Hand-over after the visit to a regional children's rehabilitation hospital, which will buy by public tender.

They need a robotic gait trainer: a treadmill with a harness hoist and two powered leg braces in children's sizes. Therapists now move the legs by hand and tire within minutes. We expect 100 machines a year, each used indoors eight hours a day and wiped with disinfectant between patients.

**The child**
- Pelvis 190 to 250 mm wide, thigh 240 to 310 mm, hip joint 500 to 800 mm above the walking surface.
- Hips move from 20° back to 40° forward, knees from straight to 70°. A leg weighs up to 6 kg.
- Guided walking at 0.5 to 3 km/h.

**Lifting**
- The hoist is rated at 135 kg, as is all their lifting equipment, and lifts 0.8 m within 20 s.
- While walking it takes off a chosen 5 to 75 kg, and keeps that steady as the body rises and falls.

**Access**
- A child arrives from behind in a wheelchair up to 500 mm wide, pushed onto the walking surface by a carer. That surface is at most 200 mm above the floor.
- Two therapists sit beside the child and reach the legs.
- Handrails adjust 200 mm in height and swing aside.

**Safety**
- The child and both seated therapists can each stop everything.
- Without power, the child can be let down and the legs moved by hand.
- IEC 60601-1 applies.

**The room**
- A bay 3.6 m long under a 2.7 m ceiling; at most 1,100 kg.
- One 230 V, 16 A socket; 3,500 W.
- The operator's screen is a 15 inch panel of 4 kg with VESA 100 holes. It must turn toward the therapist.

The maker builds rehabilitation equipment from welded and machined metal. It has no moulding or die-casting tools, and two fitters assemble each machine.

The designer's answer:

**What the brief loads**

- Hoist: 135 × 9.81 = 1,324 N; I design for 1,350 N at the rope.
- Hip: a 6 kg leg taken at the ankle cuff, with the brace at its longest (350 + 303 mm) and 45° forward, needs 6 × 9.81 × 0.653 × sin 45° = 27 N m. The brace's own weight adds about 12 N m.
- Knee: the same leg, with the shank level, needs 6 × 9.81 × 0.303 = 18 N m.

**1. Hold the child from one corner**

A portal over the belt would put a post beside each therapist. A single column stands outside the right rear corner instead. It is turned 50°, so that its jib reaches the belt's middle, 750 mm from the column's face. The price is 1,350 × 0.75 = 1.0 kN m at the foot. The rear four of eight M12 bolts, 110 mm from the tipping edge, can take that alone at 2.3 kN each. The mass limit allows welded steel for base, column and jib.

**2. Open the way for the wheelchair**

A leg frame fixed behind the child would block the ramp. I hang it on a door that swings 110° about a 25 mm shaft behind the column. The door's two arms are 505 mm apart in height. A sprung bolt latches it, and a switch lets belt and gait run only when it is latched. Before it opens, the frame is locked at its top hole and the drives fold the legs back, so they pass over the left handrail.

**3. Let the pelvis rise without tilting**

On a vertical slide with a 150 mm carriage, 43 kg of pelvis frame and legs about 0.6 m ahead would load the guides with 1.7 kN each, and friction would fight the gait. Two parallel arms, 427 mm long and 300 mm apart, turn in plain bushes and keep the frame upright. A gas spring of 2,250 N at an 80 mm lever gives 180 N m, which balances 43 × 9.81 × 0.427 m with the arms level. The arms swing from 22° down to 52° up, so the hip axis travels from 427 to 924 mm above the belt. Two hand-cranked spindles set the hip width.

**4. Drive hips and knees from one kind of drive**

A gearbox on the joint's axis would need about 300:1. With a 71 mm motor behind it, it would stand well over 100 mm out beside the child, and would be hard to turn back by hand. A ball screw pushing a lever on the link fits between cheeks 60 mm apart over their outer faces.

- Motor: 0.187 N m, belt 16:44, screw lead 4 mm. Thrust is 0.187 × 2.75 × 2π / 0.004 × 0.85 = 687 N.
- Hip: levers of 49 to 76 mm give 34 to 52 N m, and four times that at peak. Full flexion with the longest leg needs about 39 N m against 34 continuous, so it may be passed through but not held.
- Knee: 21 to 33 N m. With the shank level it gives over 27 against 18.
- Each joint turns on two 6002 bearings. There is no brake, so that the legs give way by hand.
- At the hip's 208 N m peak, the 14 × 24 mm thigh bar sees about 235 MPa at its plunger holes. Hence 7075-T6; 6061 would be close to yield. The holes' notch effect and the bar's fatigue are still to be worked out.

The same drive also serves the weight relief, which makes five per machine.

**5. Keep the relief steady**

The winch alone is too slow: at 12 rpm on an 80 mm rope circle it moves 50 mm/s, while a 30 mm bob at 1.5 Hz peaks at 140 mm/s. Counterweights would add their inertia to the child. So the rope runs under a moving pulley, which two 4 N/mm springs pull down. A lead screw sets them for 21 to 86 kg at the rope, and the fifth drive corrects the rest. Down to 5 kg it must take off 2 × 16 × 9.81 = 314 N, about 50 N for the moving parts' weight, and 60 N of spring change for that bob: 424 of its 687 N. At the top of its travel the spring change is 360 N, and 5 kg is just out of reach.

At the 841 N of full preload, hooks on the springs would see 845 MPa, with an estimated fatigue safety of only 1.2. So each spring is held by plugs screwed into four coils at either end. The 71 coils between them set the rate: 81,500 × 6⁴ / (8 × 36³ × 71) = 4.0 N/mm. They see 8 × 841 × 36 / (π × 6³) × 1.25 = 446 MPa of shear. At the top of the relief's travel each spring pulls 841 + 4 × 45 = 1,021 N, and its coils see 542 MPa.

The winch needs 1,324 × 0.04 = 53 N m and has 70.

**6. Walk on a low belt**

The belt lies 180 mm high and shows 604 mm between the side boards. It slides on waxed laminate over 21 mm plywood on six rubber buffers. At a friction of 0.3, 135 kg needs 19 N m at the roller; the 1.5 kW motor gives 28. It could drive the belt at over 8 km/h, so the inverter is set to limit it to 3 km/h. Crowned rollers keep the belt central.

**7. Power and stops**

Mains passes a 3,600 VA medical isolating transformer under the front hood. The column holds the controller. Two trunk cables follow the door and the lower arm to one board per leg, where each leg's loom unplugs. Stop buttons on the right rail and on the hood behind both seats are in series; they cut the servo supply and the belt's torque. Beside the rail's sleeve the child's button would be 0.27 m behind the child, so it is clamped at the foot of the grip, on 1.3 m of lead. A cord frees the winch's brake, and a centrifugal brake then limits the descent.

**Making 100 a year without moulds**

- Base, column, jib, door: steel, laser-cut or sawn, bent and welded. Hinge lugs are reamed in line afterwards.
- Arms, cheeks, links, housings: milled aluminium. The bridges between cheeks are milled to length, since they set the drives' side play.
- Sleeves, pins, axles, rollers: turned.
- Hip covers, knee shells, cuffs: printed PA12 with 3 mm walls and their screw seats built in.
- Back post covers: ABS formed over a tool, so their sides taper by 3°.
- Bought: motors, ball screws, gas spring, electronics other than the leg boards, and the webbing that carries the child, with its rating.

**Assembly by two fitters**

1. Weld the base; fit deck, rollers, motor, belts and mains units.
2. Bolt on the column, lower the relief unit into it, fit winch and preload gear from the front, and bolt on the jib.
3. Hang the door and back post. Slide in the gas spring's foot pin last, with the arms at their top stop, where the spring is free of load.
4. Pin on the pelvis frame, then hang the legs, built on the bench.
5. Lay the looms and reeve the rope; close the covers; fit handrails, console, panels, hood and ramp.

For service, the relief drive comes out through the column's front panel.

**Check against the brief**

- Pelvis 170 to 280 mm, thigh 210 to 350 mm, hip height 427 to 924 mm: met. Over 500 to 800 mm the arms' arc carries the hips up to 57 mm back.
- Hip 30° back to 45° forward, knee 0 to 80°: met.
- 6 kg leg: at 40° forward with a 310 mm thigh the hip needs 23 + 11 = 34 N m and has 39, met. Beyond the brief, the longest leg can't be held at full hip flexion, so the controller mustn't pause there.
- 0.5 to 3 km/h: the belt meets it, the legs miss it for small children. The screw's 182 mm/s on a lever of about 47 mm turns the knee at 222°/s. A swing of 38° in an eighth of a stride takes 0.17 s, so a stride lasts 1.4 s. With 0.7 m strides that is 1.8 km/h. A faster ratio would cost torque.
- 135 kg, 0.8 m in 20 s: a full load first draws up to 180 mm of rope out of the relief, so the lift takes 0.98 of the winch's 1.0 m and 19.6 s. The winch's run-up and the stretch of rope and harness aren't in that sum: not shown until tested at full load. If it fails, the drum must grow. The strength of all lifting parts at 135 kg, with the standard's safety factors, is to be worked out.
- Relief of 5 to 75 kg: met by calculation while walking, but 5 kg isn't reached at the top of the relief's travel, so the winch must keep the pulley less than 40 mm above its middle; steadiness to be tested. The springs' fatigue life at their plugs is also to be tested.
- Wheelchair and 200 mm height: met, with 604 mm and 180 mm. Pushing the wheelchair up: missed. The ramp climbs 1 in 5.4, which needs a strong carer, and an occupied wheelchair can roll back or tip on it.
- Seats for two therapists: missed beside the child, as their middles lie 0.59 and 0.71 m ahead of the hip joints. They must move back; their reach to the legs is then to be tested.
- Handrails: 251 mm of height, met. The left swings out 85°, but the column stops the right at 27°: missed there.
- Stops in three places: provided. The child's button is level with the child and 0.46 m to the right; a small child's reach is to be tested. The therapists' lie 0.25 and 0.36 m behind their seats' middles and must move beside them. Letting down and moving legs without power: provided, to be tested. A gentle end to the fall if the gas spring fails: missed, as the arms' lower stop can't give it.
- Bay and ceiling: 3.19 m and 2.45 m, met. The longer ramp named below takes 3.3 m folded, and misses the bay while it is laid out. Mass: 1,000 kg allowed for, to be weighed.
- Socket: 15.5 A, or 3,565 VA; at a power factor of 0.98 that is about 3,490 W. That factor is assumed, so the limit isn't shown to hold even for continuous load; short peaks of the leg drives can exceed it. At its limit of 3 km/h, moving the belt takes 1,324 × 0.3 × 0.83 = 330 W instead of up to 1,500 W; the inverter must cap its power too, and whether that leaves enough for those peaks, and for the 9 × 48 = 430 W that faster legs add, is to be measured.
- Screen: VESA 100 on an arm that turns 120°; its 4 kg at 0.35 m put 34 MPa on the 16 mm pivot, where even mild steel yields at 235: met.
- IEC 60601-1, wiping and eight-hour duty: to be tested.
- 100 a year, two fitters to each: not shown; the hours per machine are to be worked out.

**Steep ramp, falling frame, slow legs**

None of this is in the model that follows yet. The first two hold up its release for trials, the rest its release for sale.

- Ramp: 1 in 12 needs 12 × 167 = 2,004 mm, so the lower half must fold. Laid out, it ends 0.7 m outside the bay, to be agreed with the buyer.
- Pelvis frame: a catch must lock the lower arm when it drops faster than in walking; its trip speed is to be tested.
- Hips and knees: 3 / 1.8 = 1.7 times the speed at the same thrust needs a stronger motor and a faster belt ratio, to be sized. All seven drives then take 22 + 4 × 3.2 × 0.7 = 31 A at their ratings, so the 25 A supply, the leg fuses and the leg cables must grow too.
- Right handrail: it needs a locking hinge ahead of the column. Swung aside, it takes the child's button out of reach, so belt and gait must not run then.
- Therapists' seats: both must move back along the side rails to the hip joints, each with its stop button beside it.

design.py (build123d, millimetres) builds the pieces and their assembly, and ends with product, the parts list, where each made piece names the folder of its shop programs. Part 1 of 7:

FILE: design.py
"""Robotic gait trainer with child legs: treadmill, weight support, swing door, pelvis frame and two driven leg braces."""

import functools
import math

from build123d import *


# ----- Standard sizes
PITCH = {3: 0.5, 4: 0.7, 5: 0.8, 6: 1, 8: 1.25, 10: 1.5, 12: 1.75, 16: 2}
CLEAR = {3: 3.4, 4: 4.5, 5: 5.5, 6: 6.6, 8: 9, 10: 11, 12: 13.5}
HEAD = {3: 5.5, 4: 7, 5: 8.5, 6: 10, 8: 13, 10: 16, 12: 18}
KEY = {3: 2.5, 4: 3, 5: 4, 6: 5, 8: 6, 10: 8, 12: 10}
TIGHT, BEARING_FIT, PLAY, LEAD_IN, EDGE_BREAK = 0.04, 0.01, 0.06, 0.4, 0.2
SIDES = {"left": 1, "right": -1}

# ----- Treadmill
BELT_Z, BELT_T, BELT_W = 180, 3, 640
ROLLER_D, ROLLER_BORE, ROLLER_HALF, ROLLER_Y = 90, 80, 350, {"front": -840, "rear": 610}
ROLLER_Z, ROLLER_BEARING, AXLE_SHOULDER, TENSION_X, TENSION_REACH = BELT_Z - BELT_T - ROLLER_D / 2, (25, 52, 15), 330, 376, 45
HUB_LIP, AXLE_FLOAT, ROLLER_END_D, CROWN_HALF = 4, 0.3, 89, 160
AXLE_GROOVE = AXLE_SHOULDER + ROLLER_BEARING[2] + AXLE_FLOAT
RAIL_IN, RAIL_OUT, RAIL_LOW, RAIL_TOP, RAIL_WALL, RAIL_R, RAIL_Y = 386, 466, 73, 193, 8, 12, (-1235, 790)
RAIL_X = (RAIL_IN + RAIL_OUT) / 2
CROSS_W, CROSS_LOW, CROSS_Y, FOOT_X = 100, 33, (-1185, -690, -100, 470, 740), 340
DECK_T, DECK_TOP, DECK_Y, DECK_HALF, BUFFER_H, BUFFER_X, BUFFER_Y = 21, 175.5, (-775, 545), 378, 20, 355, (-700, -115, 470)
LEDGE_TOP = DECK_TOP - DECK_T - BUFFER_H
SLIDER_T, SLIDER_HALF, BOARD_T, BOARD_EDGE, HOOD_RIB, HOOD_RIB_Y = 1, 340, 4, 10, 30, (-850, -955, -1150)
BOARD_IN, BOARD_Y, SKIN, SKIN_SCREW_Z, BOARD_SCREW_Y, HOOD_SCREW_Y = 302, (-659, 656), 2, 150, (330, -140, -600), (-720, -1190)
HOOD_FRONT, HOOD_REAR, HOOD_CREST, HOOD_TOP, HOOD_R = -1320, -660, -745, 280, 80
MOTOR_AT, MOTOR_H, MOTOR_FEET, PLATE_TOP = (305, -1034.5), 90, [(-56, -70), (-56, 70), (-181, -70), (-181, 70)], 43  # IEC 90L B3
RIB_BELT_X, RIB_BELT_W, MOTOR_PULLEY_D, ROLLER_PULLEY_D, PULLEY_HUB = 338, 18.7, 42, 125, -26
RIB_Z, RIB_DEPTH, RIB_ROOT, RIB_ANGLE = [2.34 * (i - 3.5) for i in range(8)], 2.2, 0.4, 40  # ISO 9982 PJ
MOTOR_FOOT_HALF, MOTOR_SLOT, JACK_GAP, JACK_Z = 85, 5, 12, 6.5
UNITS = {"Inverter": ((90, 150, 140), (-50, -1030)), "Transformer": ((230, 230, 150), (-245, -1015)), "Drive supply": ((218, 105, 60), (-60, -1185)), "Logic supply": ((60, 96, 40), (110, -1185)), "Controller": ((180, 110, 50), (0, 1985))}  # size and place
EARTH_AT, RAIL_PORT_Y = (-200, -1215), 280
EARTH_BAR_AT, EARTH_BAR_H, EARTH_PITCH, EARTH_WAYS = (-245, -1160), 12, 10, ("inlet", "transformer", "frame", "inverter", "logic", "drive")
EARTH_BAR_EARS = [(x, 0) for x in (-38, 38)]
SEAT_STOP_AT = (405, -902)
INLET_X, INLET_Z, INLET_HOLE = -258, 120, (34, 56)  # IEC 60320 C20
SEAT_Y, SEAT_Z, SEAT_SIZE, SEAT_OFFSET, SEAT_PLATE_T = -625, 284, 280, (44, 78), 10
VINYL, CUSHION_R, CUSHIONS = 1, 11, {"seat": (SEAT_SIZE, SEAT_SIZE, 25, 40), "pelvis": (206, 90, 18, 50), "back": (110, 250, 22, 50), "hip": (104, 84, 36, 25)}  # width, height, corner, thickness
BOARD_KNOB_Y = -500
SEAT_SCREWS = [(x, y) for x in (-14, 14) for y in (-14, 14)]
NIP_Y, NIP_SCREWS = (651, 705), [(x, 690) for x in (-280, 0, 280)]  # 4 mm from the belt
RAMP_HALF, RAMP_T, RAMP_SCREW_X, RAMP_PATH = 342, 6, 367, [(668, 176), (970, 176, 40), (1870, 9)]

# ----- Handrails
POST_X, POST_Y, POST_D, POST_WALL, POST_FOOT, POST_TUBE, POST_TOP = 405, 736, 85, 4, 205, (228, 670), 690
HEIGHT_COLLAR_Z = (674, POST_TOP)
POST_SCREWS, POST_DOWELS = [(0, 24), (21, -12), (-21, -12)], [(27, 8), (-27, 8)]
STEM_D, STEM_BORE, STEM_LOW, JOURNAL_D, CAP_SPIGOT, CAP_SCREW_Z, STEM_TICKS, TICK_FLOOR = 44, 25, 490, 40, 645, 657, range(540, 781, 10), 21.4
WEDGE_D, WEDGE_HALF, WEDGE_ANGLE, WEDGE_SHIFT, DRAW_ROD_L = 76, 72, 60, 0.5, 525
WEDGE_PIN_D, WEDGE_PIN_L, WEDGE_PIN_DROP = 10, 24, 15
HUB_Z, HUB_W, SWIVEL_RANGE = (786, 882), 60, (-5, 85)
HANDRAIL_Z, HANDRAIL_D, HANDRAIL_WALL, HANDRAIL_LEGS, HANDRAIL_BEND, HANDRAIL_R = 835, 40, 3, (590, 280), 60, 75
SLEEVE_D, SLEEVE_WALL, SLEEVE_END, RAIL_KNOB_Y = 50, 4.5, -346, -260
RAIL_SWIVEL, RAIL_REACH, RAIL_ROLL = {"left": 0, "right": 12}, {"left": 755, "right": 650}, 45
RAIL_STEPS = range(615, 791, 35)

# ----- Column and jib, in the column's frame: x along its panel, y from the panel to its back
COLUMN_AT, COLUMN_TURN, COLUMN_HALF, COLUMN_DEEP, COLUMN_WALL, COLUMN_R, COLUMN_Z = (-575, 549), 50, 159, 150, 6, 14, (88, 2092)
OPENING_HALF, PANEL_HALF, PANEL_SCREW_X, BAND_TOP = 111, 138, 124, 2162
PANEL_Z, PANEL_SCREW_Z = {"lower": (207, 968), "upper": (986, 2088)}, {"lower": (242, 936), "upper": (1018, 1524, 2051)}
COLUMN_BOLTS = [(x, y) for x in (-125, -80, 80, 125) for y in (32, 110)]
JIB_BOLTS = [(x, y) for x in (-132, 132) for y in (28, 75, 122)]
OUTRIGGER_T, OUTRIGGER_FOOT, HEAD_T = 20, (-660, 605), 20
ROPE_REACH, ROPE_D, JIB_NOSE, JIB_NOSE_HALF, JIB_TOP, JIB_LOW, JIB_SIDE_T = 750, 8, -830, 104, 2434, 2305, 4
JIB_ROOF = [(COLUMN_DEEP - COLUMN_WALL, BAND_TOP), (COLUMN_DEEP - COLUMN_WALL, 2380, 8), (90, JIB_TOP, 8), (JIB_NOSE, JIB_TOP, 8), (JIB_NOSE, JIB_LOW)]
JIB_BELLY = [(JIB_NOSE, JIB_LOW), (-300, JIB_LOW, 8), (JIB_SIDE_T, 2195, 8), (JIB_SIDE_T, BAND_TOP)]
FAIRLEAD_SCREWS = [(x, y - ROPE_REACH) for x in (-40, 52) for y in (-22, 107)]
SIDE_PORTS = {"hand": (75, 165), "stop": (75, 135), "console": (32, 800)}
SCALE_Y, SCALE_TICKS = 108, range(1160, 1441, 14)

# ----- Weight support inside the column
CARRIER_HALF, CARRIER_Y, CARRIER_Z, CARRIER_SCREWS = 108, 134, (110, 2050), [(x, z) for x in (-95, 95) for z in (300, 460, 1500, 1890)]
ROPE_Y, PULLEY_R, PULLEY_BEARING, CHEEK_RISE, CHEEK_IN, CHEEK_T, FIXED_PULLEY_Z = 75, 45, (12, 32, 10), 64, 12, 12, 1660
WINCH_X, WINCH_Z, DRUM_D, DRUM_L, WINCH_SCREWS = -73, 250, 72, 74, [(x, z) for x in (-58, 2) for z in (185, 315)]
DRUM_HUB, KNOT_POCKET_D, ANCHOR_Z, DEAD_TURNS = 48, 56, DRUM_L - 11, 3
CORD_X, CORD_Y, CORD_Z, CORD_ANCHOR, RING_REACH = 125, 54, (335, 1670), (90, -800), 28
KEEPER_PINS = [(-2 * PULLEY_R + x, FIXED_PULLEY_Z + z) for x, z in ((0, 56), (48, 29))]
SHELF_T, SHELF_Z, GUIDE_X, GUIDE_D, SPRING_X, SPRING_D, SPRING_WIRE = 15, (540, 1430), 96, 16, 60, 42, 6
SPRING_COILS, SPRING_FREE = 79, 480
PRELOAD_Z, RELIEF_Z, PLUG_H, RELIEF_HALF, PRELOAD_RANGE, PRELOAD_LEAD, PRELOAD_SPINDLE_L = 750, 1370, 37, 45, (-160, 0), 4, 275
PRELOAD_SCREWS, PRELOAD_NUT_SCREWS = [(-30, ROPE_Y), (30, ROPE_Y)], [(-19, ROPE_Y), (19, ROPE_Y)]
RELIEF_PIN_Z, RELIEF_PIVOT_Z, ROPE_CELL_H, YOKE_SCREW_X, BRACKET_SCREW_Z, BRACKET_FOOT = 1336, 1199, 40, 34, 32, 11
COLLAR_D, COLLAR_H, COLLAR_FLAT, BRACKET_T = 25, 12, 10, 10
COLLAR_Z = PRELOAD_Z + PRELOAD_RANGE[0] - COLLAR_H / 2, PRELOAD_Z + SHELF_T + PRELOAD_RANGE[1] + COLLAR_H / 2, RELIEF_Z - RELIEF_HALF - COLLAR_H / 2
SPRING_L = RELIEF_Z - PRELOAD_Z - SHELF_T - 2 * PLUG_H

# ----- Console
CONSOLE_PIVOT, CONSOLE_LUG_Z, CONSOLE_ARM_Z, CONSOLE_BOSS, CONSOLE_SCREW_Z = (-215, 60), (858, 915), (916, 966), 44, (872, 901)
CONSOLE_ARM_L, CONSOLE_ARM_TURN, CONSOLE_TURN, CONSOLE_RANGE, CONSOLE_PIN_R = 258, 125, 118, (-40, 80), 20
CONSOLE_SHOULDER = 90  # ISO 7379
TRAY_HALF, TRAY_Y, TRAY_Z, TRAY_T, TRAY_R, SCREEN_TILT, SCREEN_AT, VESA = 165, (-340, 30), (793, 883), 10, 25, 32, (-95, 958), 100

# ----- Spreader and harness, from the rope's line
SPREADER_HALF, SPREADER_Z, SPREADER_D, PAD_W, PAD_Z, EYE_Z, HOIST_RANGE = 242, 1565, 26, 50, (-15, 53), 34, (-620, 380)
EYE_X, THIMBLE_D, KEEPER_T, KEEPER_TOP = (8, 14), 22, 6, 27
HANGER_X, HANGER_TILT, HANGER_DROP, HOOK_Y, HOOK_L, HOOK_W, HOOK_WIRE, WEBBING, EYE_R = 170, 8.5, 129, 61, 116, 40, 9, 2, 4.5
HOOK_BEND, TAPE_W, STRAP_W, NARROW_W, SLEEVE_W, BAR_R, BUCKLE_BAR, ADJUSTER_BAR, GROIN_BUCKLE_Z = 11, 16, 38, 25, 44, 2, 26, 11, -36
RISER_L, ADJUSTER_DROP, VEST_HALF, VEST_R, VEST_Z, CHEST_BELT_Z, PELVIC_BELT_Z = 660, 439, 100, 24, (765, 870), (788, 840), (655, 735)
PADDING, VEST_GAP, PELVIC_LAP = 4, 70, (-72, 38)
BELT_LOOP_Y, CLIP_BAR_Y, STRAP_SCREW_X = 110, 150, (76, 92)  # in the machine's frame

# ----- Door: the hinge and latch in the column's frame, the back post in the machine's
HINGE_AT, HINGE_D, KNUCKLE_W, KNUCKLE_FLAT, LUG_T, DOOR_SWING = (-150, 190), 25, 52, 30, 15, 110
HINGE_SHIM, PIN_SHIM, END_PLAY = 3.2, 1.7, 0.2  # room behind a circlip for the scatter of welded, coated plates
DOOR_STOP_AT, DOOR_STOP_D, DOOR_SLEEVE_D = (52, -9), 12, 24
DOOR_ARM_Z, DOOR_ARM, DOOR_WALL, DOOR_Y, DOOR_FLANGE_T, DOOR_BOLT_Z, DOOR_PORT = (600, 1105), (50, 100), 5, 1075, 12, 30, 60
LATCH_Y, LATCH_Z, LATCH_TRAVEL, TONGUE_X, DOOR_BUFFER, TRUNK_EXIT = 112, 1100, 20, 73, (124, 600), (-127, 1400)
TONGUE_T, TONGUE_H, TONGUE_RAMP = 12, 25, 35
DOOR_SWITCH_AT, DOOR_SWITCH_D, DOOR_SWITCH_L, DOOR_SWITCH_GAP = (DOOR_BUFFER[0], DOOR_ARM_Z[1]), 12, 35, 1.5
WELL_D, WELL_FLOOR_D, WELL_FLOOR_X = 32, 18, (70, 73.1)
BACK_POST = [(850, 540, 25), (1130, 540, 25), (1130, 1328, 25), (900, 1328, 25), (900, 950, 20), (850, 905, 25)]
FORK_IN, FORK_OUT, POST_COVER_OUT, POST_COVER_T, POST_COVER_SCREWS = 28, 40, 79.7, 2.7, [(905, 610), (1085, 700), (905, 860), (935, 1150), (1085, 1290)]

# ----- Parallelogram
REAR_PIVOT, FRONT_PIVOT, ARM_GAP, ARM_HALF, ARM_H, PIVOT_D, ARM_ANGLES = (960, 1285), (540, 1206), 300, 26.2, 44, 20, (-22, 52)
ARM_L = math.dist(REAR_PIVOT, FRONT_PIVOT)
ARM_DROOP = math.degrees(math.asin((REAR_PIVOT[1] - FRONT_PIVOT[1]) / ARM_L))
GAS_LEVER, GAS_FOOT, GAS_STROKE, GAS_LENGTH, TAIL_L, ARM_STOP_D = 80, (870, 620), 120, 430, 60, 16
GAS_NECK, GAS_PIN_D, GAS_SCREW_X = 52, 10, 17
LOCK_R, LOCK_ANGLE, LOCK_STEPS, LOCK_WEB, LOCK_TRAVEL = 80, 255, range(-10, 61, 10), 10, 12
QUADRANT_Y, QUADRANT_SCREWS = (-58, -18), [(-38, 15), (-38, -5)]
ARM_STUD = (round(62 - ARM_L), 58)

# ----- Pelvis frame, from the middle between its two cross rods
PELVIS_AT, PELVIS_HALF, PELVIS_H, BACK_Y, BACK_T, CHEEK_X = (352, 1020), 215, 138, 43, 10, 200
CROSS_ROD_Z, CROSS_ROD_D, SPINDLE_Z, SPINDLE_X, WHEEL_X, WHEEL_D, WIDTH_RANGE = 115, 20, 61, (35, 290), 279, 92, (-20, 35)
SLIDE_X, SLIDE_T, COUPLING_Y, COUPLING_Z, COUPLING_SCREW_Z = (81, 159), 12, (-56, -26), (-130, 35), (-75, 15)
LEG_BOLT_Z, COUPLING_PIN_Z = -55, {1: (-105, -20), -1: (-85, -20)}  # a leg's pins fit its own side only
BLOCK_HALF = SLIDE_X[0] - SLIDE_T / 2 + WIDTH_RANGE[0]
CHEEK_SCREW_Z, FORK_SCREW_Z, MAST, MAST_TOP, MAST_SCREW_X = (-90, 0, 90), (-70, 0, 70), (50, 30), 441, 12
MAST_HOLES = range(160, 281, 30)
BACK_BOARD_Y, BACK_BOARD_T, BACK_BOARD_HALF, BACK_BOARD_Z, BOARD_POST_X = -152, 6, 105, (-230, 132), 40
BOARD_POST_D, BOARD_POST_L, DEPTH_KNOB_Y = 20, 169, -4
HEAD_PLATE_Y, HEAD_PLATE_Z, HEAD_PLATE, HEAD_SCREW = -102, 310, (88, 238), 11
LEG_BOARD, LEG_BOARD_AT, LEG_BOARD_HOLES, LEG_BOARD_LIFT = (130, 90), (125, -70), [(x, y) for x in (-60, 60) for y in (-18, 40)], 8

# ----- Linear drive, from its trunnions: z along the screw toward its tail, y toward the motor
SCREW_D, SCREW_LEAD, SCREW_TAIL, CELL_Z, CELL_D, CELL_LEAD_Z, CLEVIS_HALF = 12, 4, 165, (16, 38), 22, 34, 6.2
HOUSING_HALF, HOUSING_Z, MOTOR_FACE, MOTOR_L, MOTOR_Y, NUT_BEARING, NUT_FACE, TOOTHED_Z = 23, (-10, 14), -6, 71, 39.75, (17, 30, 7), -28, -19.5
MOTOR_TEETH, NUT_TEETH, TOOTH_PITCH, MOTOR_TORQUE, MOTOR_RPM, EFFICIENCY = 16, 44, 3, 0.187, 7500, 0.85
MOTOR_SCREWS, SHAFT_FLAT, TAKE_UP = [(0, 14), (12.1, -7), (-12.1, -7)], 2.5, 0.5
THRUST = MOTOR_TORQUE * NUT_TEETH / MOTOR_TEETH * math.tau / SCREW_LEAD * 1000 * EFFICIENCY
SCREW_SPEED = MOTOR_RPM / 60 * MOTOR_TEETH / NUT_TEETH * SCREW_LEAD

# ----- Legs: each link from its joint, x across, -y forward
LEG_X, HIP_AT, THIGH_L, THIGH_RANGE, KNEE_AHEAD = 170, (45, 688), 240, (210, 350), 14
HIP_POSE, KNEE_POSE, HIP_RANGE, KNEE_RANGE = {"left": -18, "right": 15}, {"left": 24, "right": 1}, (-30, 45), (0, 80)
HIP_PIN, HIP_PIVOT, KNEE_PIN, KNEE_PIVOT, KNEE_STOP = (3, 76), (148, 55), (-47.3, 8.3), (-112, 82), (-24.5, 15.2)
LINK_HALF, BOSS_IN, CHEEK_GAP, CHEEK_OUT, JOINT_BEARING, BUSH_D = 14, 14.5, 23.5, 30, (15, 32, 9), 10
JOINT_SHIM, TRUNNION_PLAY = 0.4, 0.15
HIP_STOP_Z, POT_SCREWS, POT_EAR_T, DRIVE_PIN_X = (-24, 32), [(13.4, 13.4), (-13.4, -13.4)], 2.5, 10.5
HANGER_Y, HANGER_LOW, HANGER_SCREWS = (200, PELVIS_AT[0] + COUPLING_Y[0] - HIP_AT[0]), 124, [(y, z) for y in (209, 242) for z in (133, 163)]
HANGER_BEVEL, BEVEL_HOLES, BEVEL_HOLE_D, BEVEL_HOLE_DEPTH = (40, 30), [(x, 15) for x in (-14, 0, 14)], 10, 10
HANGER_JAW = [PELVIS_AT[1] + z - HIP_AT[1] for z in COUPLING_Z]
HIP_ROOF, HIP_COVER_HALF, COVER_T = [(257, 181), (197, 181, 25), (28, 112, 45), (-62, 112, 16), (-62, -40)], 42, 3
HIP_HEM = [(20, -32, 30), (64, 0, 40), (98, 13, 40), (160, 2, 60), (232, 28, 30), (256, 66, 30)]
GUARD_Y, GUARD_WIDE_Y, GUARD_LIP_Z, GUARD_SCREWS = (46, 250), 102, 58, [(112, 33), (178, 62)]
HIP_BRIDGES, KNEE_BRIDGES, BRIDGE, BRIDGE_HOLE_X = [(109.5, 132.3, 112.2), (164.5, 154.8, 112.2)], [(-207.5, 120, 190), (-95.5, -4.4, 246), (-70, 110.6, 73)], 12, 10.5
HIP_SEAT, KNEE_SEAT, KNEE_SIDE_SCREW, KNEE_SIDE_SEAT, KNEE_GLAND = 11, 14.5, (13, 42), {"outer": 39, "inner": 34}, (-188, 192)
VENT_AT, VENT_R, VENT_SLANT, VENT_ROWS = (-184, 149), 18, -35, range(-16, 17, 8)
KNEE_TIE_HOLE = (-81, 99)
PULL_CORD = [(-25, 45, 132), (15, 20, 122), (50, 12, 108), (72, 10, 50), (88, 10, -45)]
PAD_SCREWS, HIP_PAD_AT = [(-12, 52), (62, 44)], (22, 38)
KNEE_PROFILE = [(-197, 192), (-217, 176), (-225, 146), (-222, 112), (-199, 58), (-158, 15), (-102, -19), (-42, -36), (0, -38), (28, -29), (38, 0), (38, 45), (38, 84), (30, 109), (5, 117), (-45, 121), (-85, 133), (-120, 154), (-155, 179), (-177, 191)]
KNEE_CROWN, KNEE_COVER_HALF, KNEE_COVER_TAPER = [(0, 0), (0.25, 0.2), (0.5, 0.9), (0.7, 2), (0.87, 4.8), (0.97, 10), (1, 15)], 40, 0.02
THIGH_SLEEVE_Z, THIGH_BAR_Y, THIGH_BAR_Z, BAR_HALF, THIGH_STOP_Z, THIGH_KNOB = (-88, 88), (-33, -9), (35, 312), 7, -48, (-13.5, -69)
LENGTH_STEP, PLUNGER_TRAVEL, THIGH_STRIP_T, GIB_Z = 10, 6, 6, -45
STRIP_SCREWS = [(x, z) for x in (-10.5, 10.5) for z in (-82, -60, -36, 55)]
BAR_SCREW_Z = {1: (44, 78), -1: (61, 95)}
SHANK_END, SHANK_TOP, SHANK_TRAVEL, SHANK_KNOB_Z, LIFTER_AT = -157, -13, 100, -140, (-125, -72)
SHANK_STRIP_T, SHANK_STRIP_TOP, SHANK_STRIP_SCREWS, SHANK_STOP_Z = 8, -66, [(x, z) for x in (-10.5, 10.5) for z in (-151, -127, -73)], -125
SHANK_TOE, ANKLE_DROP, LIFTER_SCREWS = -17, 30, [(0, -173), (0, -203)]
CUFF_X, CUFF_ROD_Y, CUFF_ROD_LEGS, CUFF_ROD_R, CUFF_ROD_D, BLOCK_ROD_X, BLOCK_SCREW_Z = 88, 62, (141, 131), 24, 12, 8, 10
CUFF_ROD_CORNER, CUFF_ROD_FLATS, THIGH_BLOCK_Y, THIGH_BLOCK_T, THIGH_BLOCK_SCREWS = 3, 11.8, (-46, 14), 17, (-40, 1)
CUFFS = {"Thigh": ("knee frame", CHEEK_OUT, 12, 84, 40, 50), "Calf": ("shank", LINK_HALF, -5, -105, 33, 46), "Ankle": ("lower shank", BAR_HALF, -3, -173, 28, 40)}  # link, its face, block's y and z, cuff's radius and height
SLING_HALF, SLING_LOW, LOOP_ANGLE = 38, -236, 65
LIFTER_WIRE, LIFTER_EYE_R, LIFTER_SPRING_L, LIFTER_BAR_DROP, LIFTER_HALF = 1.4, 5.7, 50, 76, SLING_HALF + WEBBING + BAR_R

# ----- Plugs (width, height, depth), and each unit's sockets (plug, mouth, way out)
PLUGS = {"Micro-Fit 2x2": (7.3, 7.3, 6), "Micro-Fit 2x3": (10.3, 7.3, 6), "Micro-Fit 2x4": (13.3, 7.3, 6), "Mini-Fit 2x3": (14.2, 10, 9),
         **{f"JST PH {pins}": (2 * pins + 2.2, 4.9, 4.5) for pins in (3, 4, 5, 6, 7, 8, 9)}, **{f"pluggable 5.08 {pins}": (5.08 * pins + 0.4, 15.4, 8) for pins in (2, 3, 4, 5, 6)}}
UP, DOWN, UNDER = (0, 0, 1), (0, 0, -1), (0, -1, 0)
SOCKETS = {
    ("Transformer", "in"): ("pluggable 5.08 3", (-13, -85, 150), UP), **{("Transformer", load): ("pluggable 5.08 2", at, UP) for load, at in (("inverter", (90, -20, 150)), ("drive", (45, -90, 150)), ("logic", (90, -85, 150)))},
    ("Inverter", "in"): ("pluggable 5.08 3", (-25, -55, 140), UP), ("Inverter", "out"): ("pluggable 5.08 4", (20, 0, 140), UP), ("Inverter", "control"): ("JST PH 7", (20, -75, 125), UNDER),
    ("Drive supply", "in"): ("pluggable 5.08 3", (-65, 10, 60), UP), ("Drive supply", "out"): ("pluggable 5.08 4", (-20, -30, 60), UP),
    ("Logic supply", "in"): ("pluggable 5.08 3", (0, 20, 40), UP), ("Logic supply", "out"): ("Micro-Fit 2x2", (0, -30, 40), UP),
    ("Belt motor", "power"): ("pluggable 5.08 4", (-130, 0, 205), (-1, 0, 0)), ("Belt motor", "encoder"): ("JST PH 4", (-130, 32, 205), (-1, 0, 0)), ("Inverter", "encoder"): ("JST PH 4", (20, 35, 140), UP),
    ("Controller", "left"): ("Mini-Fit 2x3", (-76, -55, 20), UNDER), ("Controller", "right"): ("Mini-Fit 2x3", (-54, -55, 20), UNDER), ("Controller", "console"): ("Micro-Fit 2x2", (-66, -55, 42), UNDER),
    ("Controller", "supply"): ("pluggable 5.08 6", (72, -55, 12), UNDER), ("Controller", "inverter"): ("JST PH 7", (43, -55, 8), UNDER), ("Controller", "seat stops"): ("JST PH 9", (43, -55, 20), UNDER),
    ("Controller", "stop"): ("JST PH 5", (22, -55, 12), UNDER), ("Controller", "hand"): ("JST PH 6", (-2, -55, 12), UNDER),
    ("Controller", "winch"): ("pluggable 5.08 6", (70, -55, 37), UNDER), ("Controller", "preload"): ("Micro-Fit 2x3", (40, -55, 37), UNDER),
    ("Controller", "relief"): ("Micro-Fit 2x4", (20, -55, 37), UNDER), ("Controller", "gauges"): ("JST PH 8", (-4, -55, 37), UNDER), ("Controller", "door"): ("JST PH 3", (-24, -55, 37), UNDER),
    ("Winch", "power"): ("pluggable 5.08 6", (-10, 0, -90), DOWN), ("Preload gear", "power"): ("Micro-Fit 2x3", (52, -14, -170), DOWN),
    ("Drive motor", "power"): ("Micro-Fit 2x3", (0, -7, MOTOR_L + 11), UP), ("Touch screen", "power"): ("Micro-Fit 2x2", (0, 130, 20), (0, 1, 0)),
}
LEG_BOARD_PLUGS = {"trunk": 0, "hip": -40, "knee": 37}
LEG_BOARD_PEGS = {"trunk": (8.4, 6.6), "hip": (13.7, 4.58), "knee": (16.7, 4.58)}  # Mini-Fit and Micro-Fit headers
TRUNK_NETS = ["GND", "CANH", "CANL", "+48V", "RUN", "+24V"]
LOOM_NETS = ["M1", "M2", "+5V", "GND", "A", "B", "+3V3", "ANGLE", "GND", "+3V3", "FP", "FN", "GND"]  # motor, encoder, potentiometer, force transducer
TIE_H = 5


# ----- Sketches and features. A sketch across x is drawn in (y, z), across y in (x, z), across z in (x, y).
X, Y, Z = Vector(1, 0, 0), Vector(0, 1, 0), Vector(0, 0, 1)
VIEWS = {"x": (Plane.YZ, X), "y": (Plane.XZ, Y), "z": (Plane.XY, Z)}
CUT, KEEP = Mode.SUBTRACT, Mode.INTERSECT


def polar(radius, angle, centre=(0, 0)):
    return centre[0] + radius * math.cos(math.radians(angle)), centre[1] + radius * math.sin(math.radians(angle))


def bearing_of(a, b):
    return math.degrees(math.atan2(b[1] - a[1], b[0] - a[0]))


def grid(firsts, seconds):
    return [(a, b) for a in firsts for b in seconds]


def both(size):
    return size, -size


def pin_hole(d):
    """Reamed under size, so that a dowel stays in."""
    return round(d - (0.03 if d >= 8 else 0.02), 2)


def aim(point, way):
    """A place at the point, with its z along the way."""
    return Plane(origin=point, z_dir=way).location


def outline(*corners):
    """A closed sketch through corners (x, y) or (x, y, radius)."""
    points, ends = [Vector(c[0], c[1]) for c in corners], []
    with BuildSketch() as sketch:
        with BuildLine():
            for i, corner in enumerate(corners):
                here, radius = points[i], corner[2] if len(corner) > 2 else 0
                back, on = (points[i - 1] - here).normalized(), (points[(i + 1) % len(points)] - here).normalized()
                half = math.radians(back.get_angle(on)) / 2
                ends.append([here + way * radius / math.tan(half) for way in (back, on)])
                if radius:
                    ThreePointArc(ends[-1][0], here + (back + on).normalized() * (radius / math.sin(half) - radius), ends[-1][1])
            for (_, a), (b, _) in zip(ends, ends[1:] + ends[:1]):
                if (b - a).length > 1e-6:
                    Line(a, b)
        make_face()
    return sketch.sketch


def rect(x0, y0, x1, y1, radius=0):
    return outline((x0, y0, radius), (x1, y0, radius), (x1, y1, radius), (x0, y1, radius))


def centred(width, height, radius=0, at=(0, 0)):
    return rect(at[0] - width / 2, at[1] - height / 2, at[0] + width / 2, at[1] + height / 2, radius)


def discs(spots, d):
    with BuildSketch() as sketch:
        with Locations(*spots):
            Circle(d / 2)
    return sketch.sketch


def disc(d, at=(0, 0)):
    return discs([at], d)


def hexagon(flats):
    return outline(*[polar(flats / math.sqrt(3), a) for a in range(0, 360, 60)])


def slot(a, b, width):
    with BuildSketch() as sketch:
        with Locations(((a[0] + b[0]) / 2, (a[1] + b[1]) / 2)):
            SlotCenterToCenter(math.dist(a, b), width, rotation=bearing_of(a, b))
    return sketch.sketch


def wrap(a, radius_a, b, radius_b):
    """The outline of a belt round two wheels."""
    along, spread = bearing_of(a, b), math.degrees(math.acos((radius_a - radius_b) / math.dist(a, b)))
    with BuildSketch() as sketch:
        with BuildLine():
            for centre, radius, tip in ((a, radius_a, along + 180), (b, radius_b, along)):
                ThreePointArc(*[polar(radius, angle, centre) for angle in (along + spread, tip, along - spread)])
            for angle in (along + spread, along - spread):
                Line(polar(radius_a, angle, a), polar(radius_b, angle, b))
        make_face()
    return sketch.sketch


def sector(inner, outer, start, end):
    with BuildSketch() as sketch:
        with BuildLine():
            for radius in (inner, outer):
                CenterArc((0, 0), radius, start, end - start)
            for angle in (start, end):
                Line(polar(inner, angle), polar(outer, angle))
        make_face()
    return sketch.sketch


def beside(path, by, closed=False):
    """The corners of a path, moved to its left."""
    points, moved = [Vector(c[0], c[1]) for c in path], []
    for i, here in enumerate(points):
        before, after = here - points[i - 1], points[(i + 1) % len(points)] - here
        before, after = (before if closed or i else after).normalized(), (after if closed or i < len(points) - 1 else before).normalized()
        point = here + Z.cross(before + after) * by / (1 + before.dot(after))
        moved.append((point.X, point.Y, path[i][2] - by * math.copysign(1, before.cross(after).Z) if len(path[i]) > 2 else 0))
    return moved


def strip(thickness, *path):
    """The section of a bent sheet: the path is one face, and the metal lies to its left."""
    return outline(*path, *beside(path, thickness)[::-1])


def prism(axis, sketch, start, end, mode=Mode.ADD):
    plane, way = VIEWS[axis]
    extrude(Pos(way * start) * (plane * sketch), amount=end - start, dir=way, mode=mode)


def holes(axis, spots, d, start, end):
    prism(axis, discs(spots, d), start, end, CUT)


def tapped(axis, spots, d, face, end):
    """Blind threads, drilled three pitches deeper."""
    holes(axis, spots, d, face, end)
    holes(axis, spots, d - PITCH[d], end, end + math.copysign(3 * PITCH[d], end - face))


def counterbored(axis, spots, d, face, seat_at, far):
    holes(axis, spots, CLEAR[d], face, far)
    holes(axis, spots, HEAD[d] + 1, face, seat_at)


def sunk(axis, spots, d, mouth, face, end):
    """Holes with a 90 degree mouth."""
    plane, way = VIEWS[axis]
    holes(axis, spots, d, face, end)
    with Locations(*[aim(plane.from_local_coords(spot) + way * face, way * (end - face)) for spot in spots]):
        Cone(mouth / 2, d / 2, (mouth - d) / 2, align=(Align.CENTER, Align.CENTER, Align.MIN), mode=CUT)


def seats(axis, spots, d, face, end):
    """H7 bores with a lead-in."""
    sunk(axis, spots, d, d + 2 * LEAD_IN, face, end)


def eased(axis, spots, d, face, end):
    """Holes whose open mouth is deburred."""
    sunk(axis, spots, d, d + 2 * EDGE_BREAK, face, end)


def break_edges(sheet, size):
    """Chamfers the cut edges on both sides of a sheet, round its bends too. Round holes stay square. Size 0 leaves it as the laser cuts it."""
    if size:
        faces, rims = sheet.faces().sort_by(SortBy.AREA), []
        sides = faces[-2:]
        for side in sides:
            for edge in side.edges():
                other = next(face for face in faces if face != side and edge in face.edges())
                if other.normal_at(edge @ 0.5).dot(side.normal_at(edge @ 0.5)) < 0.99:
                    rims.append(edge)
                elif other not in sides:
                    sides.append(other)
        chamfer([edge for edge in rims if not edge.is_closed], size)


def spin(*corners, mode=Mode.ADD):
    revolve(Plane.XZ * outline(*corners), Axis.Z, mode=mode)


def turned(start, *steps, bore=(), edge=LEAD_IN):
    """A round body along z from start: steps and bore are rows of (diameter, up to z). Outer corners are chamfered."""
    def stairs(rows):
        return [(d / 2, z) for (d, top), low in zip(rows, [start] + [r[1] for r in rows]) for z in (low, top)]
    points, corners = [Vector(*p) for p in stairs(steps) + stairs(bore or [(0, steps[-1][1])])[::-1]], []
    for i, here in enumerate(points):
        before, after = here - points[i - 1], points[(i + 1) % len(points)] - here
        if edge and here.X and before.cross(after).Z > 0 and min(before.length, after.length) > 2.2 * edge:
            corners += [here - before.normalized() * edge, here + after.normalized() * edge]
        else:
            corners.append(here)
    spin(*[(p.X, p.Y) for p in corners])


def round_piece(start, *steps, bore=(), edge=LEAD_IN):
    with BuildPart() as piece:
        turned(start, *steps, bore=bore, edge=edge)
    return piece.part


def ring(bore, d, length, edge=0):
    return round_piece(0, (d, length), bore=[(bore, length)], edge=edge)


def plain(axis, sketch, start, end):
    with BuildPart() as piece:
        prism(axis, sketch, start, end)
    return piece.part


def cushion(which, inset=VINYL):
    """The foam, or without an inset the outside of its cover."""
    width, height, corner, thickness = CUSHIONS[which]
    with BuildPart() as piece:
        prism("z", centred(width - 2 * inset, height - 2 * inset, corner - inset), 0, thickness - inset)
        fillet(piece.edges().group_by(Axis.Z)[-1], CUSHION_R - inset)
    return piece.part


def cushion_cover(which):  # coated cloth that can be wiped; its hem under the foam is left out
    with BuildPart() as cover:
        add(cushion(which, 0))
        add(cushion(which), mode=CUT)
    return cover.part


def cushion_tool(which):
    width, height, corner, _ = CUSHIONS[which]
    with BuildPart() as tool:
        add(cushion(which))
        prism("z", centred(width - 2 * VINYL, height - 2 * VINYL, corner - VINYL), -6, 0)
        prism("z", centred(width + 30, height + 30), -16, -6)
    return tool.part


# ----- Standard parts
def make_screw(standard, d, length):
    with BuildPart() as screw:
        shank = [(0, -length), (0.38 * d, -length), (d / 2, 0.12 * d - length)]
        if standard == "ISO4762":
            top, head = d, [(d / 2, 0), (HEAD[d] / 2, 0), (HEAD[d] / 2, 0.9 * d), (HEAD[d] / 2 - 0.1 * d, d)]
        elif standard == "ISO7380":
            top, head = 0.55 * d, [(d / 2, 0), (HEAD[d] / 2 + 0.25, 0), (HEAD[d] / 2 + 0.25, 0.1 * d), (0.7 * d, 0.38 * d), (0.42 * d, 0.55 * d)]
        elif standard == "ISO10642":
            top, head = 0, [(d / 2, -0.62 * d), (1.12 * d, 0)]
        else:
            top, head = 0, [(d / 2, 0)]
        spin(*shank, *head, (0, top))
        prism("z", hexagon(KEY[d] if standard == "ISO4762" else 0.6 * d), top, top - 0.45 * d, CUT)
    return screw.part


def make_hexagon_bolt(d, length, flats, height):
    with BuildPart() as bolt:
        prism("z", hexagon(flats), 0, height)
        prism("z", disc(d), -length, 0)
    return bolt.part


def make_dowel(d, length):
    return round_piece(0, (d, length), edge=d / 10)


def make_inner_ring(bore, d, width):
    return ring(bore, bore + 0.32 * (d - bore), width)


def make_outer_ring(bore, d, width):
    return ring(bore + 0.32 * (d - bore) + 0.1, d, width, 0.3)


def make_flanged_bush(bore, d, length, flange, thickness):
    return round_piece(thickness - length, (d, 0), (flange, thickness), bore=[(bore, thickness)], edge=0)


def make_circlip(groove, thickness):
    return plain("z", sector(groove / 2, 0.62 * groove, 15, 345), 0, thickness)


def make_collar(bore, d, length):
    with BuildPart() as collar:
        turned(0, (d, length), bore=[(bore, length)])
        holes("y", [(0, length / 2)], 4, 0, -d)
    return collar.part


def make_lever(d, stud, length):
    with BuildPart() as lever:
        turned(-stud, (d, 0), (d + 4, 4), (d + 8, 20))
        prism("y", outline((0, 10), (length, 22, 2), (length, 29, 2), (0, 20)), -4, 4)
    return lever.part


def make_knob(d, stud, size, height):
    with BuildPart() as knob:
        turned(-stud, (d, 0), (2 * d, height - 10), (size, height), edge=1)
        holes("z", [polar(0.58 * size, a) for a in range(0, 360, 60)], 0.3 * size, height - 10, height)
    return knob.part


def make_standoff(d, flats, length, stud):
    with BuildPart() as standoff:
        prism("z", hexagon(flats), 0, length)
        prism("z", disc(d), -stud, 0)
        holes("z", [(0, 0)], d, length, length - 2 * d)
    return standoff.part


def sockets(unit):
    for (owner, _), (kind, at, out) in SOCKETS.items():
        if owner == unit:
            *size, depth = PLUGS[kind]
            extrude(Plane(origin=at, x_dir=X if out[0] == 0 else Y, z_dir=out) * centred(*size), amount=-depth, mode=CUT)


def unit_case(name):
    """An electric unit's case, standing on a back plate with two fixing ears."""
    width, height, depth = UNITS[name][0]
    with BuildPart() as case:
        prism("z", centred(width, height, 2), 0, depth)
        prism("z", centred(width + 28, 24, 3), 0, 2)
        holes("z", grid(both(width / 2 + 8), [0]), CLEAR[4], 0, 2)
        sockets(name)
    return case.part


# ----- Treadmill
def make_side_rail():
    half = (RAIL_OUT - RAIL_IN) / 2
    with BuildPart() as rail:
        prism("y", rect(-half, RAIL_LOW, half, RAIL_TOP, RAIL_R), *RAIL_Y)
        prism("y", rect(RAIL_WALL - half, RAIL_LOW + RAIL_WALL, half - RAIL_WALL, RAIL_TOP - RAIL_WALL, RAIL_R - RAIL_WALL), *RAIL_Y, CUT)
        holes("x", grid(BOARD_SCREW_Y + HOOD_SCREW_Y, [SKIN_SCREW_Z]), 6, -half, half)
        holes("z", [(x, SEAT_Y + y) for x, y in SEAT_SCREWS] + [(0, BOARD_KNOB_Y)], 8, RAIL_TOP, RAIL_TOP - RAIL_WALL)
        holes("z", [(0, RAIL_PORT_Y)], 25, RAIL_LOW, RAIL_LOW + RAIL_WALL)  # cable way
    return rail.part


def make_rail_cap():
    return plain("y", centred(RAIL_OUT - RAIL_IN, RAIL_TOP - RAIL_LOW, RAIL_R), 0, 6)


def sawn_bar():
    """The edges of both saw cuts are broken at the bench."""
    with BuildPart() as bar:
        prism("z", centred(2 * RAIL_OUT, CROSS_W), CROSS_LOW, RAIL_LOW)
        chamfer(bar.edges().filter_by(Plane.YZ), EDGE_BREAK)
    return bar.part


def make_cross_bar():
    with BuildPart() as bar:
        add(sawn_bar())
        eased("z", grid(both(FOOT_X), [0]), 16, CROSS_LOW, RAIL_LOW)
    return bar.part


def make_front_bar():
    with BuildPart() as bar:
        add(make_cross_bar())
        tapped("z", [(x, y - CROSS_Y[0]) for x, y in ears("Drive supply", "Logic supply") + earth_bar_screws() + [EARTH_AT]], 4, RAIL_LOW, RAIL_LOW - 11)
    return bar.part


def make_rear_bar():
    with BuildPart() as bar:
        add(sawn_bar())
        tapped("y", grid(both(RAMP_SCREW_X), [(CROSS_LOW + RAIL_LOW) / 2]), 8, CROSS_W / 2, CROSS_W / 2 - 20)
    return bar.part


def make_deck_ledge():
    with BuildPart() as ledge:
        prism("y", outline((0, 0), (50, 0), (50, 8), (8, 8), (8, 50), (0, 50)), -640, 640)
        holes("z", [(RAIL_IN - BUFFER_X, y - BUFFER_Y[1]) for y in BUFFER_Y], 8, 0, 8)
    return ledge.part


def ears(*names):
    return [(at[0] + x, at[1]) for size, at in map(UNITS.get, names) for x in both(size[0] / 2 + 8)]


def make_motor_plate(edge=EDGE_BREAK):
    with BuildPart() as plate:
        prism("z", rect(-RAIL_OUT, CROSS_Y[0] + CROSS_W / 2, RAIL_OUT, CROSS_Y[1] - CROSS_W / 2), CROSS_LOW, PLATE_TOP)
        eased("z", [(MOTOR_AT[0] + x, MOTOR_AT[1] + y) for x, y in MOTOR_FEET], 8, CROSS_LOW, PLATE_TOP)
        eased("z", ears("Inverter", "Transformer"), 4, CROSS_LOW, PLATE_TOP)
        break_edges(plate, edge)
    return plate.part


def make_bay_wall():
    return plain("x", rect(CROSS_Y[0] + CROSS_W / 2, PLATE_TOP, CROSS_Y[1] - CROSS_W / 2, RAIL_LOW), -3, 3)


def make_nose_pan(edge=EDGE_BREAK):  # it shuts the mains wiring in from below
    front = CROSS_Y[0] - CROSS_W / 2
    with BuildPart() as pan:
        prism("z", outline((-RAIL_OUT, front), (-RAIL_OUT, HOOD_FRONT, HOOD_R), (RAIL_OUT, HOOD_FRONT, HOOD_R), (RAIL_OUT, front)), RAIL_LOW - 3, RAIL_LOW)
        for x in range(0, 361, 30):
            prism("z", slot((x, HOOD_FRONT + 20), (x, front - 20), 6), RAIL_LOW - 3, RAIL_LOW, CUT)
        break_edges(pan, edge)
    return pan.part


def make_nip_guard():
    with BuildPart() as guard:
        prism("z", rect(2 - RAMP_HALF, NIP_Y[0], RAMP_HALF - 2, NIP_Y[1], 3), -6, 0)
        for x, y in NIP_SCREWS:
            prism("z", slot((x, y - 8), (x, y + 4), CLEAR[6]), -6, 0, CUT)
    return guard.part


def make_earth_tab():
    return plain("x", strip(0.8, (0, 12), (0, 0, 1.6), (14, 0)), -3.15, 3.15)


def earth_bar_screws():
    return [(EARTH_BAR_AT[0] + x, EARTH_BAR_AT[1] + y) for x, y in EARTH_BAR_EARS]


def earth_way(name):
    return EARTH_PITCH * (EARTH_WAYS.index(name) - (len(EARTH_WAYS) - 1) / 2)


def make_earth_bar():  # one wire to each way; its clamping screws are left out
    with BuildPart() as bar:
        prism("z", centred(EARTH_PITCH * len(EARTH_WAYS) + 4, 10), 0, EARTH_BAR_H)
        prism("z", slot(*EARTH_BAR_EARS, 10), 0, 2)
        holes("z", EARTH_BAR_EARS, CLEAR[4], 0, 2)
    return bar.part


def make_axle_block():
    """The axle lies on the floor of the notch, and its tension screw draws it toward +y."""
    floor = -ROLLER_BEARING[0] / 2
    with BuildPart() as block:
        prism("x", outline((-40, -40), (TENSION_REACH, -40), (TENSION_REACH, 20, 3), (30, 20, 3), (30, floor, 6), (-25, floor, 6), (-25, 5, 3), (-40, 5, 3)), -10, 10)
        holes("y", [(0, 0)], CLEAR[8], 30, TENSION_REACH)
    return block.part


def make_post_plate(edge=EDGE_BREAK):
    with BuildPart() as plate:
        prism("z", outline((-120, -79, 20), (63, -79, 3), (63, 64, 25), (-120, 64, 35)), RAIL_TOP - POST_FOOT, 0)
        holes("z", POST_SCREWS, 8, RAIL_TOP - POST_FOOT, 0)
        holes("z", POST_DOWELS, pin_hole(10), RAIL_TOP - POST_FOOT, 0)
        break_edges(plate, edge)
    return plate.part


def make_deck():
    with BuildPart() as deck:
        prism("z", rect(-DECK_HALF, DECK_Y[0], DECK_HALF, DECK_Y[1], 10), -DECK_T, 0)
        sunk("z", grid(both(BUFFER_X), BUFFER_Y), CLEAR[8], 18, 0, -DECK_T)
    return deck.part


def make_deck_slider():
    """The waxed face on which the belt slides."""
    return plain("z", rect(-SLIDER_HALF, DECK_Y[0], SLIDER_HALF, DECK_Y[1], 10), 0, SLIDER_T)


def make_buffer(height):
    return round_piece(-8, (8, 0), (30, height), bore=[(0, height - 10), (8, height)], edge=0)


def make_roller():
    """It is crowned, so that the belt seeks its middle."""
    land, edge = AXLE_SHOULDER - HUB_LIP - 2, BELT_W / 2
    with BuildPart() as roller:
        turned(-ROLLER_HALF, (ROLLER_END_D, ROLLER_HALF), bore=[(ROLLER_BORE, -land), (ROLLER_BORE - 2, land), (ROLLER_BORE, ROLLER_HALF)])
        spin((ROLLER_END_D / 2, -edge), (ROLLER_D / 2, -CROWN_HALF), (ROLLER_D / 2, CROWN_HALF), (ROLLER_END_D / 2, edge))
    return roller.part


def make_roller_hub(stock=0):
    """Hubs and pulley slide on the roller and are welded. Only then is the stock bored out of the seat, to M7, so that no other fit closes the bearing."""
    length, (_, d, width) = ROLLER_HALF - AXLE_SHOULDER, ROLLER_BEARING
    return round_piece(-HUB_LIP, (ROLLER_BORE - PLAY, length), (ROLLER_D - 6, length + 4), bore=[(44, 0), (d - BEARING_FIT - stock, width), (d + 2, length + 4)])


def make_roller_axle():
    """The bearings' inner rings stand still under the load, and slide on it (g6), each between a shoulder and a circlip."""
    d, shoulder, groove = ROLLER_BEARING[0] - BEARING_FIT, AXLE_SHOULDER - AXLE_FLOAT, AXLE_GROOVE
    with BuildPart() as axle:
        turned(1 - RAIL_IN, (d, -groove - 1.3), (23.9, -groove), (d, -shoulder), (30, shoulder), (d, groove), (23.9, groove + 1.3), (d, RAIL_IN - 1))  # grooves for DIN 471
        holes("y", grid([0], both(TENSION_X)), 8, -15, 15)
    return axle.part

def rib_grooves(d):
    """ISO 9982, section PJ."""
    root, mouth = d / 2 - RIB_DEPTH, RIB_ROOT / 2 + RIB_DEPTH * math.tan(math.radians(RIB_ANGLE / 2))
    for z in RIB_Z:
        spin((root, z - RIB_ROOT / 2), (d / 2, z - mouth), (d / 2, z + mouth), (root, z + RIB_ROOT / 2), mode=CUT)


def make_roller_pulley():
    with BuildPart() as pulley:
        turned(-12, (ROLLER_PULLEY_D + 4, -10), (ROLLER_PULLEY_D, 10), (ROLLER_PULLEY_D + 4, 12), bore=[(ROLLER_END_D + PLAY, 12)])
        rib_grooves(ROLLER_PULLEY_D)
    return pulley.part


def make_belt_motor_pulley():
    with BuildPart() as pulley:
        turned(PULLEY_HUB, (MOTOR_PULLEY_D + 4, -10), (MOTOR_PULLEY_D, 10), (MOTOR_PULLEY_D + 4, 12), bore=[(24, 12)])
        rib_grooves(MOTOR_PULLEY_D)
        prism("z", rect(0, -4, 15.3, 4), PULLEY_HUB, 12, CUT)  # DIN 6885 keyway
        holes("y", [(0, PULLEY_HUB + 8)], 6, 0, MOTOR_PULLEY_D)
    return pulley.part


def belt(axis, a, d_a, b, d_b, thickness, width):
    with BuildPart() as loop:
        prism(axis, wrap(a, d_a / 2 + thickness, b, d_b / 2 + thickness), -width / 2, width / 2)
        prism(axis, wrap(a, d_a / 2, b, d_b / 2), -width / 2, width / 2, CUT)
    return loop.part


def make_running_belt():
    return belt("x", (ROLLER_Y["front"], ROLLER_Z), ROLLER_D, (ROLLER_Y["rear"], ROLLER_Z), ROLLER_D, BELT_T, BELT_W)


def make_ribbed_belt():  # its ribs are left out
    return belt("x", (ROLLER_Y["front"], ROLLER_Z), ROLLER_PULLEY_D, (MOTOR_AT[1], PLATE_TOP + MOTOR_H), MOTOR_PULLEY_D, 3, RIB_BELT_W)


def make_belt_motor():
    with BuildPart() as motor:
        prism("x", disc(150, (0, MOTOR_H)), -283, 0)
        prism("x", disc(174, (0, MOTOR_H)), -283, -205)
        for angle in range(-30, 211, 20):
            prism("x", strip(3, polar(70, angle, (0, MOTOR_H)), polar(87, angle, (0, MOTOR_H))), -205, -20)
        prism("z", rect(-130, -49, -32, 49, 8), MOTOR_H + 55, 224)
        for side in both(1):
            prism("x", outline((side * 40, 0), (side * MOTOR_FOOT_HALF, 0), (side * MOTOR_FOOT_HALF, 11), (side * 52, 11), (side * 52, 45), (side * 40, 45)), -198, -40)
        for x, y in MOTOR_FEET:
            prism("z", slot((x, y - MOTOR_SLOT), (x, y + MOTOR_SLOT), CLEAR[8]), 0, 11, CUT)
        holes("x", [(0, MOTOR_H)], 24.1, 0, -60)
        sockets("Belt motor")
    return motor.part


def make_jack_lug():
    """Its screw pushes the motor along the slots in its feet, and so tensions the ribbed belt."""
    with BuildPart() as lug:
        prism("y", outline((-15, 0), (15, 0), (15, 18, 4), (-15, 18, 4)), JACK_GAP, JACK_GAP + 10)
        holes("y", [(0, JACK_Z)], 6, JACK_GAP, JACK_GAP + 10)
    return lug.part


def make_keyed_shaft(d, start, end, key_width, key_top):
    with BuildPart() as shaft:
        turned(start, (d, end))
        prism("z", rect(0, -key_width / 2, key_top, key_width / 2), 5, end - 5)
    return shaft.part


def make_inlet_bracket():
    with BuildPart() as bracket:
        prism("x", strip(3, (HOOD_FRONT + 8, 165), (HOOD_FRONT + 8, RAIL_LOW, 7), (-1185, RAIL_LOW)), INLET_X - 40, INLET_X + 40)
        prism("y", centred(*INLET_HOLE, at=(INLET_X, INLET_Z)), HOOD_FRONT, HOOD_FRONT + 12, CUT)
    return bracket.part


def make_mains_inlet():
    with BuildPart() as inlet:
        prism("y", centred(INLET_HOLE[0] + 6, INLET_HOLE[1] + 6, 2), -3, 0)
        prism("y", centred(INLET_HOLE[0] - 0.3, INLET_HOLE[1] - 0.3), 0, 50)
        prism("z", outline((-17.6, 3.1), (17.6, 3.1), (16.5, 9), (-16.5, 9)), -6, 6)
        prism("y", centred(28, 20, 3, (0, -13)), -3, 16, CUT)
        prism("y", centred(20, 14, 1, (0, 16)), -5, 0)
    return inlet.part


def side_board(s, edge):
    with BuildPart() as board:
        prism("y", strip(-s * BOARD_T, (s * RAIL_OUT, RAIL_LOW + 2), (s * RAIL_OUT, RAIL_TOP, 6), (s * BOARD_IN, RAIL_TOP)), *BOARD_Y)
        holes("x", grid(BOARD_SCREW_Y, [SKIN_SCREW_Z]), 7, s * RAIL_OUT, s * (RAIL_OUT + BOARD_T))
        holes("z", [(s * RAIL_X + x, SEAT_Y + y) for x, y in SEAT_SCREWS] + [(-RAIL_X, BOARD_KNOB_Y)], 10, RAIL_TOP, RAIL_TOP + BOARD_T)
        break_edges(board, edge)
    return board.part


def make_board_edge():
    """It stiffens the side board, and leaves 3 mm over the belt."""
    return plain("y", centred(BOARD_EDGE, BOARD_EDGE), *BOARD_Y)


def make_left_side_board(edge=EDGE_BREAK):
    return side_board(1, edge)


def make_right_side_board(edge=EDGE_BREAK):
    return side_board(-1, edge)


def hood_line():
    return [(HOOD_FRONT, HOOD_TOP - SKIN), (HOOD_CREST, HOOD_TOP - SKIN, 6), (HOOD_REAR, RAIL_TOP + 3)]


def make_hood_skirt(edge=EDGE_BREAK):
    out = RAIL_OUT + SKIN
    with BuildPart() as skirt:
        prism("z", strip(SKIN, (-out, HOOD_REAR), (-out, HOOD_FRONT, HOOD_R), (out, HOOD_FRONT, HOOD_R), (out, HOOD_REAR)), RAIL_LOW + 2, HOOD_TOP - SKIN)
        prism("x", outline(*hood_line(), (HOOD_REAR, HOOD_TOP), (HOOD_FRONT, HOOD_TOP)), -out, out, CUT)
        holes("x", grid(HOOD_SCREW_Y, [SKIN_SCREW_Z]), 7, -out, out)
        prism("y", centred(50, 70, 4, (INLET_X, INLET_Z)), HOOD_FRONT, HOOD_FRONT + SKIN, CUT)
        for x in range(-120, 301, 30):  # cooling slots
            prism("y", slot((x, 110), (x, 190), 6), HOOD_FRONT, HOOD_FRONT + SKIN, CUT)
        break_edges(skirt, edge)
    return skirt.part


def make_hood_top(edge=EDGE_BREAK):
    out = RAIL_OUT + SKIN
    with BuildPart() as top:
        prism("x", strip(SKIN, *hood_line()), -out, out)
        fillet(top.edges().filter_by(Axis.Z).group_by(Axis.Y)[0], HOOD_R)
        holes("z", grid(both(SEAT_STOP_AT[0]), [SEAT_STOP_AT[1]]), 22.5, HOOD_TOP - SKIN, HOOD_TOP)  # IEC 60947-5-1 D22
        break_edges(top, edge)
    return top.part


def make_seat_stop():
    """A mushroom head on its collar; the contacts lie under the hood."""
    with BuildPart() as button:
        spin((0, -34), (10, -34), (10, -14), (11, -14), (11, 0), (15, 0), (15, 10, 2), (10, 10), (10, 17), (20, 19, 1), (20, 30, 6), (0, 32))
    return button.part


def make_hood_rib():
    with BuildPart() as rib:
        prism("x", centred(HOOD_RIB, HOOD_RIB, 4), *both(RAIL_OUT))
        prism("x", centred(HOOD_RIB - 4, HOOD_RIB - 4, 2), *both(RAIL_OUT), CUT)
    return rib.part
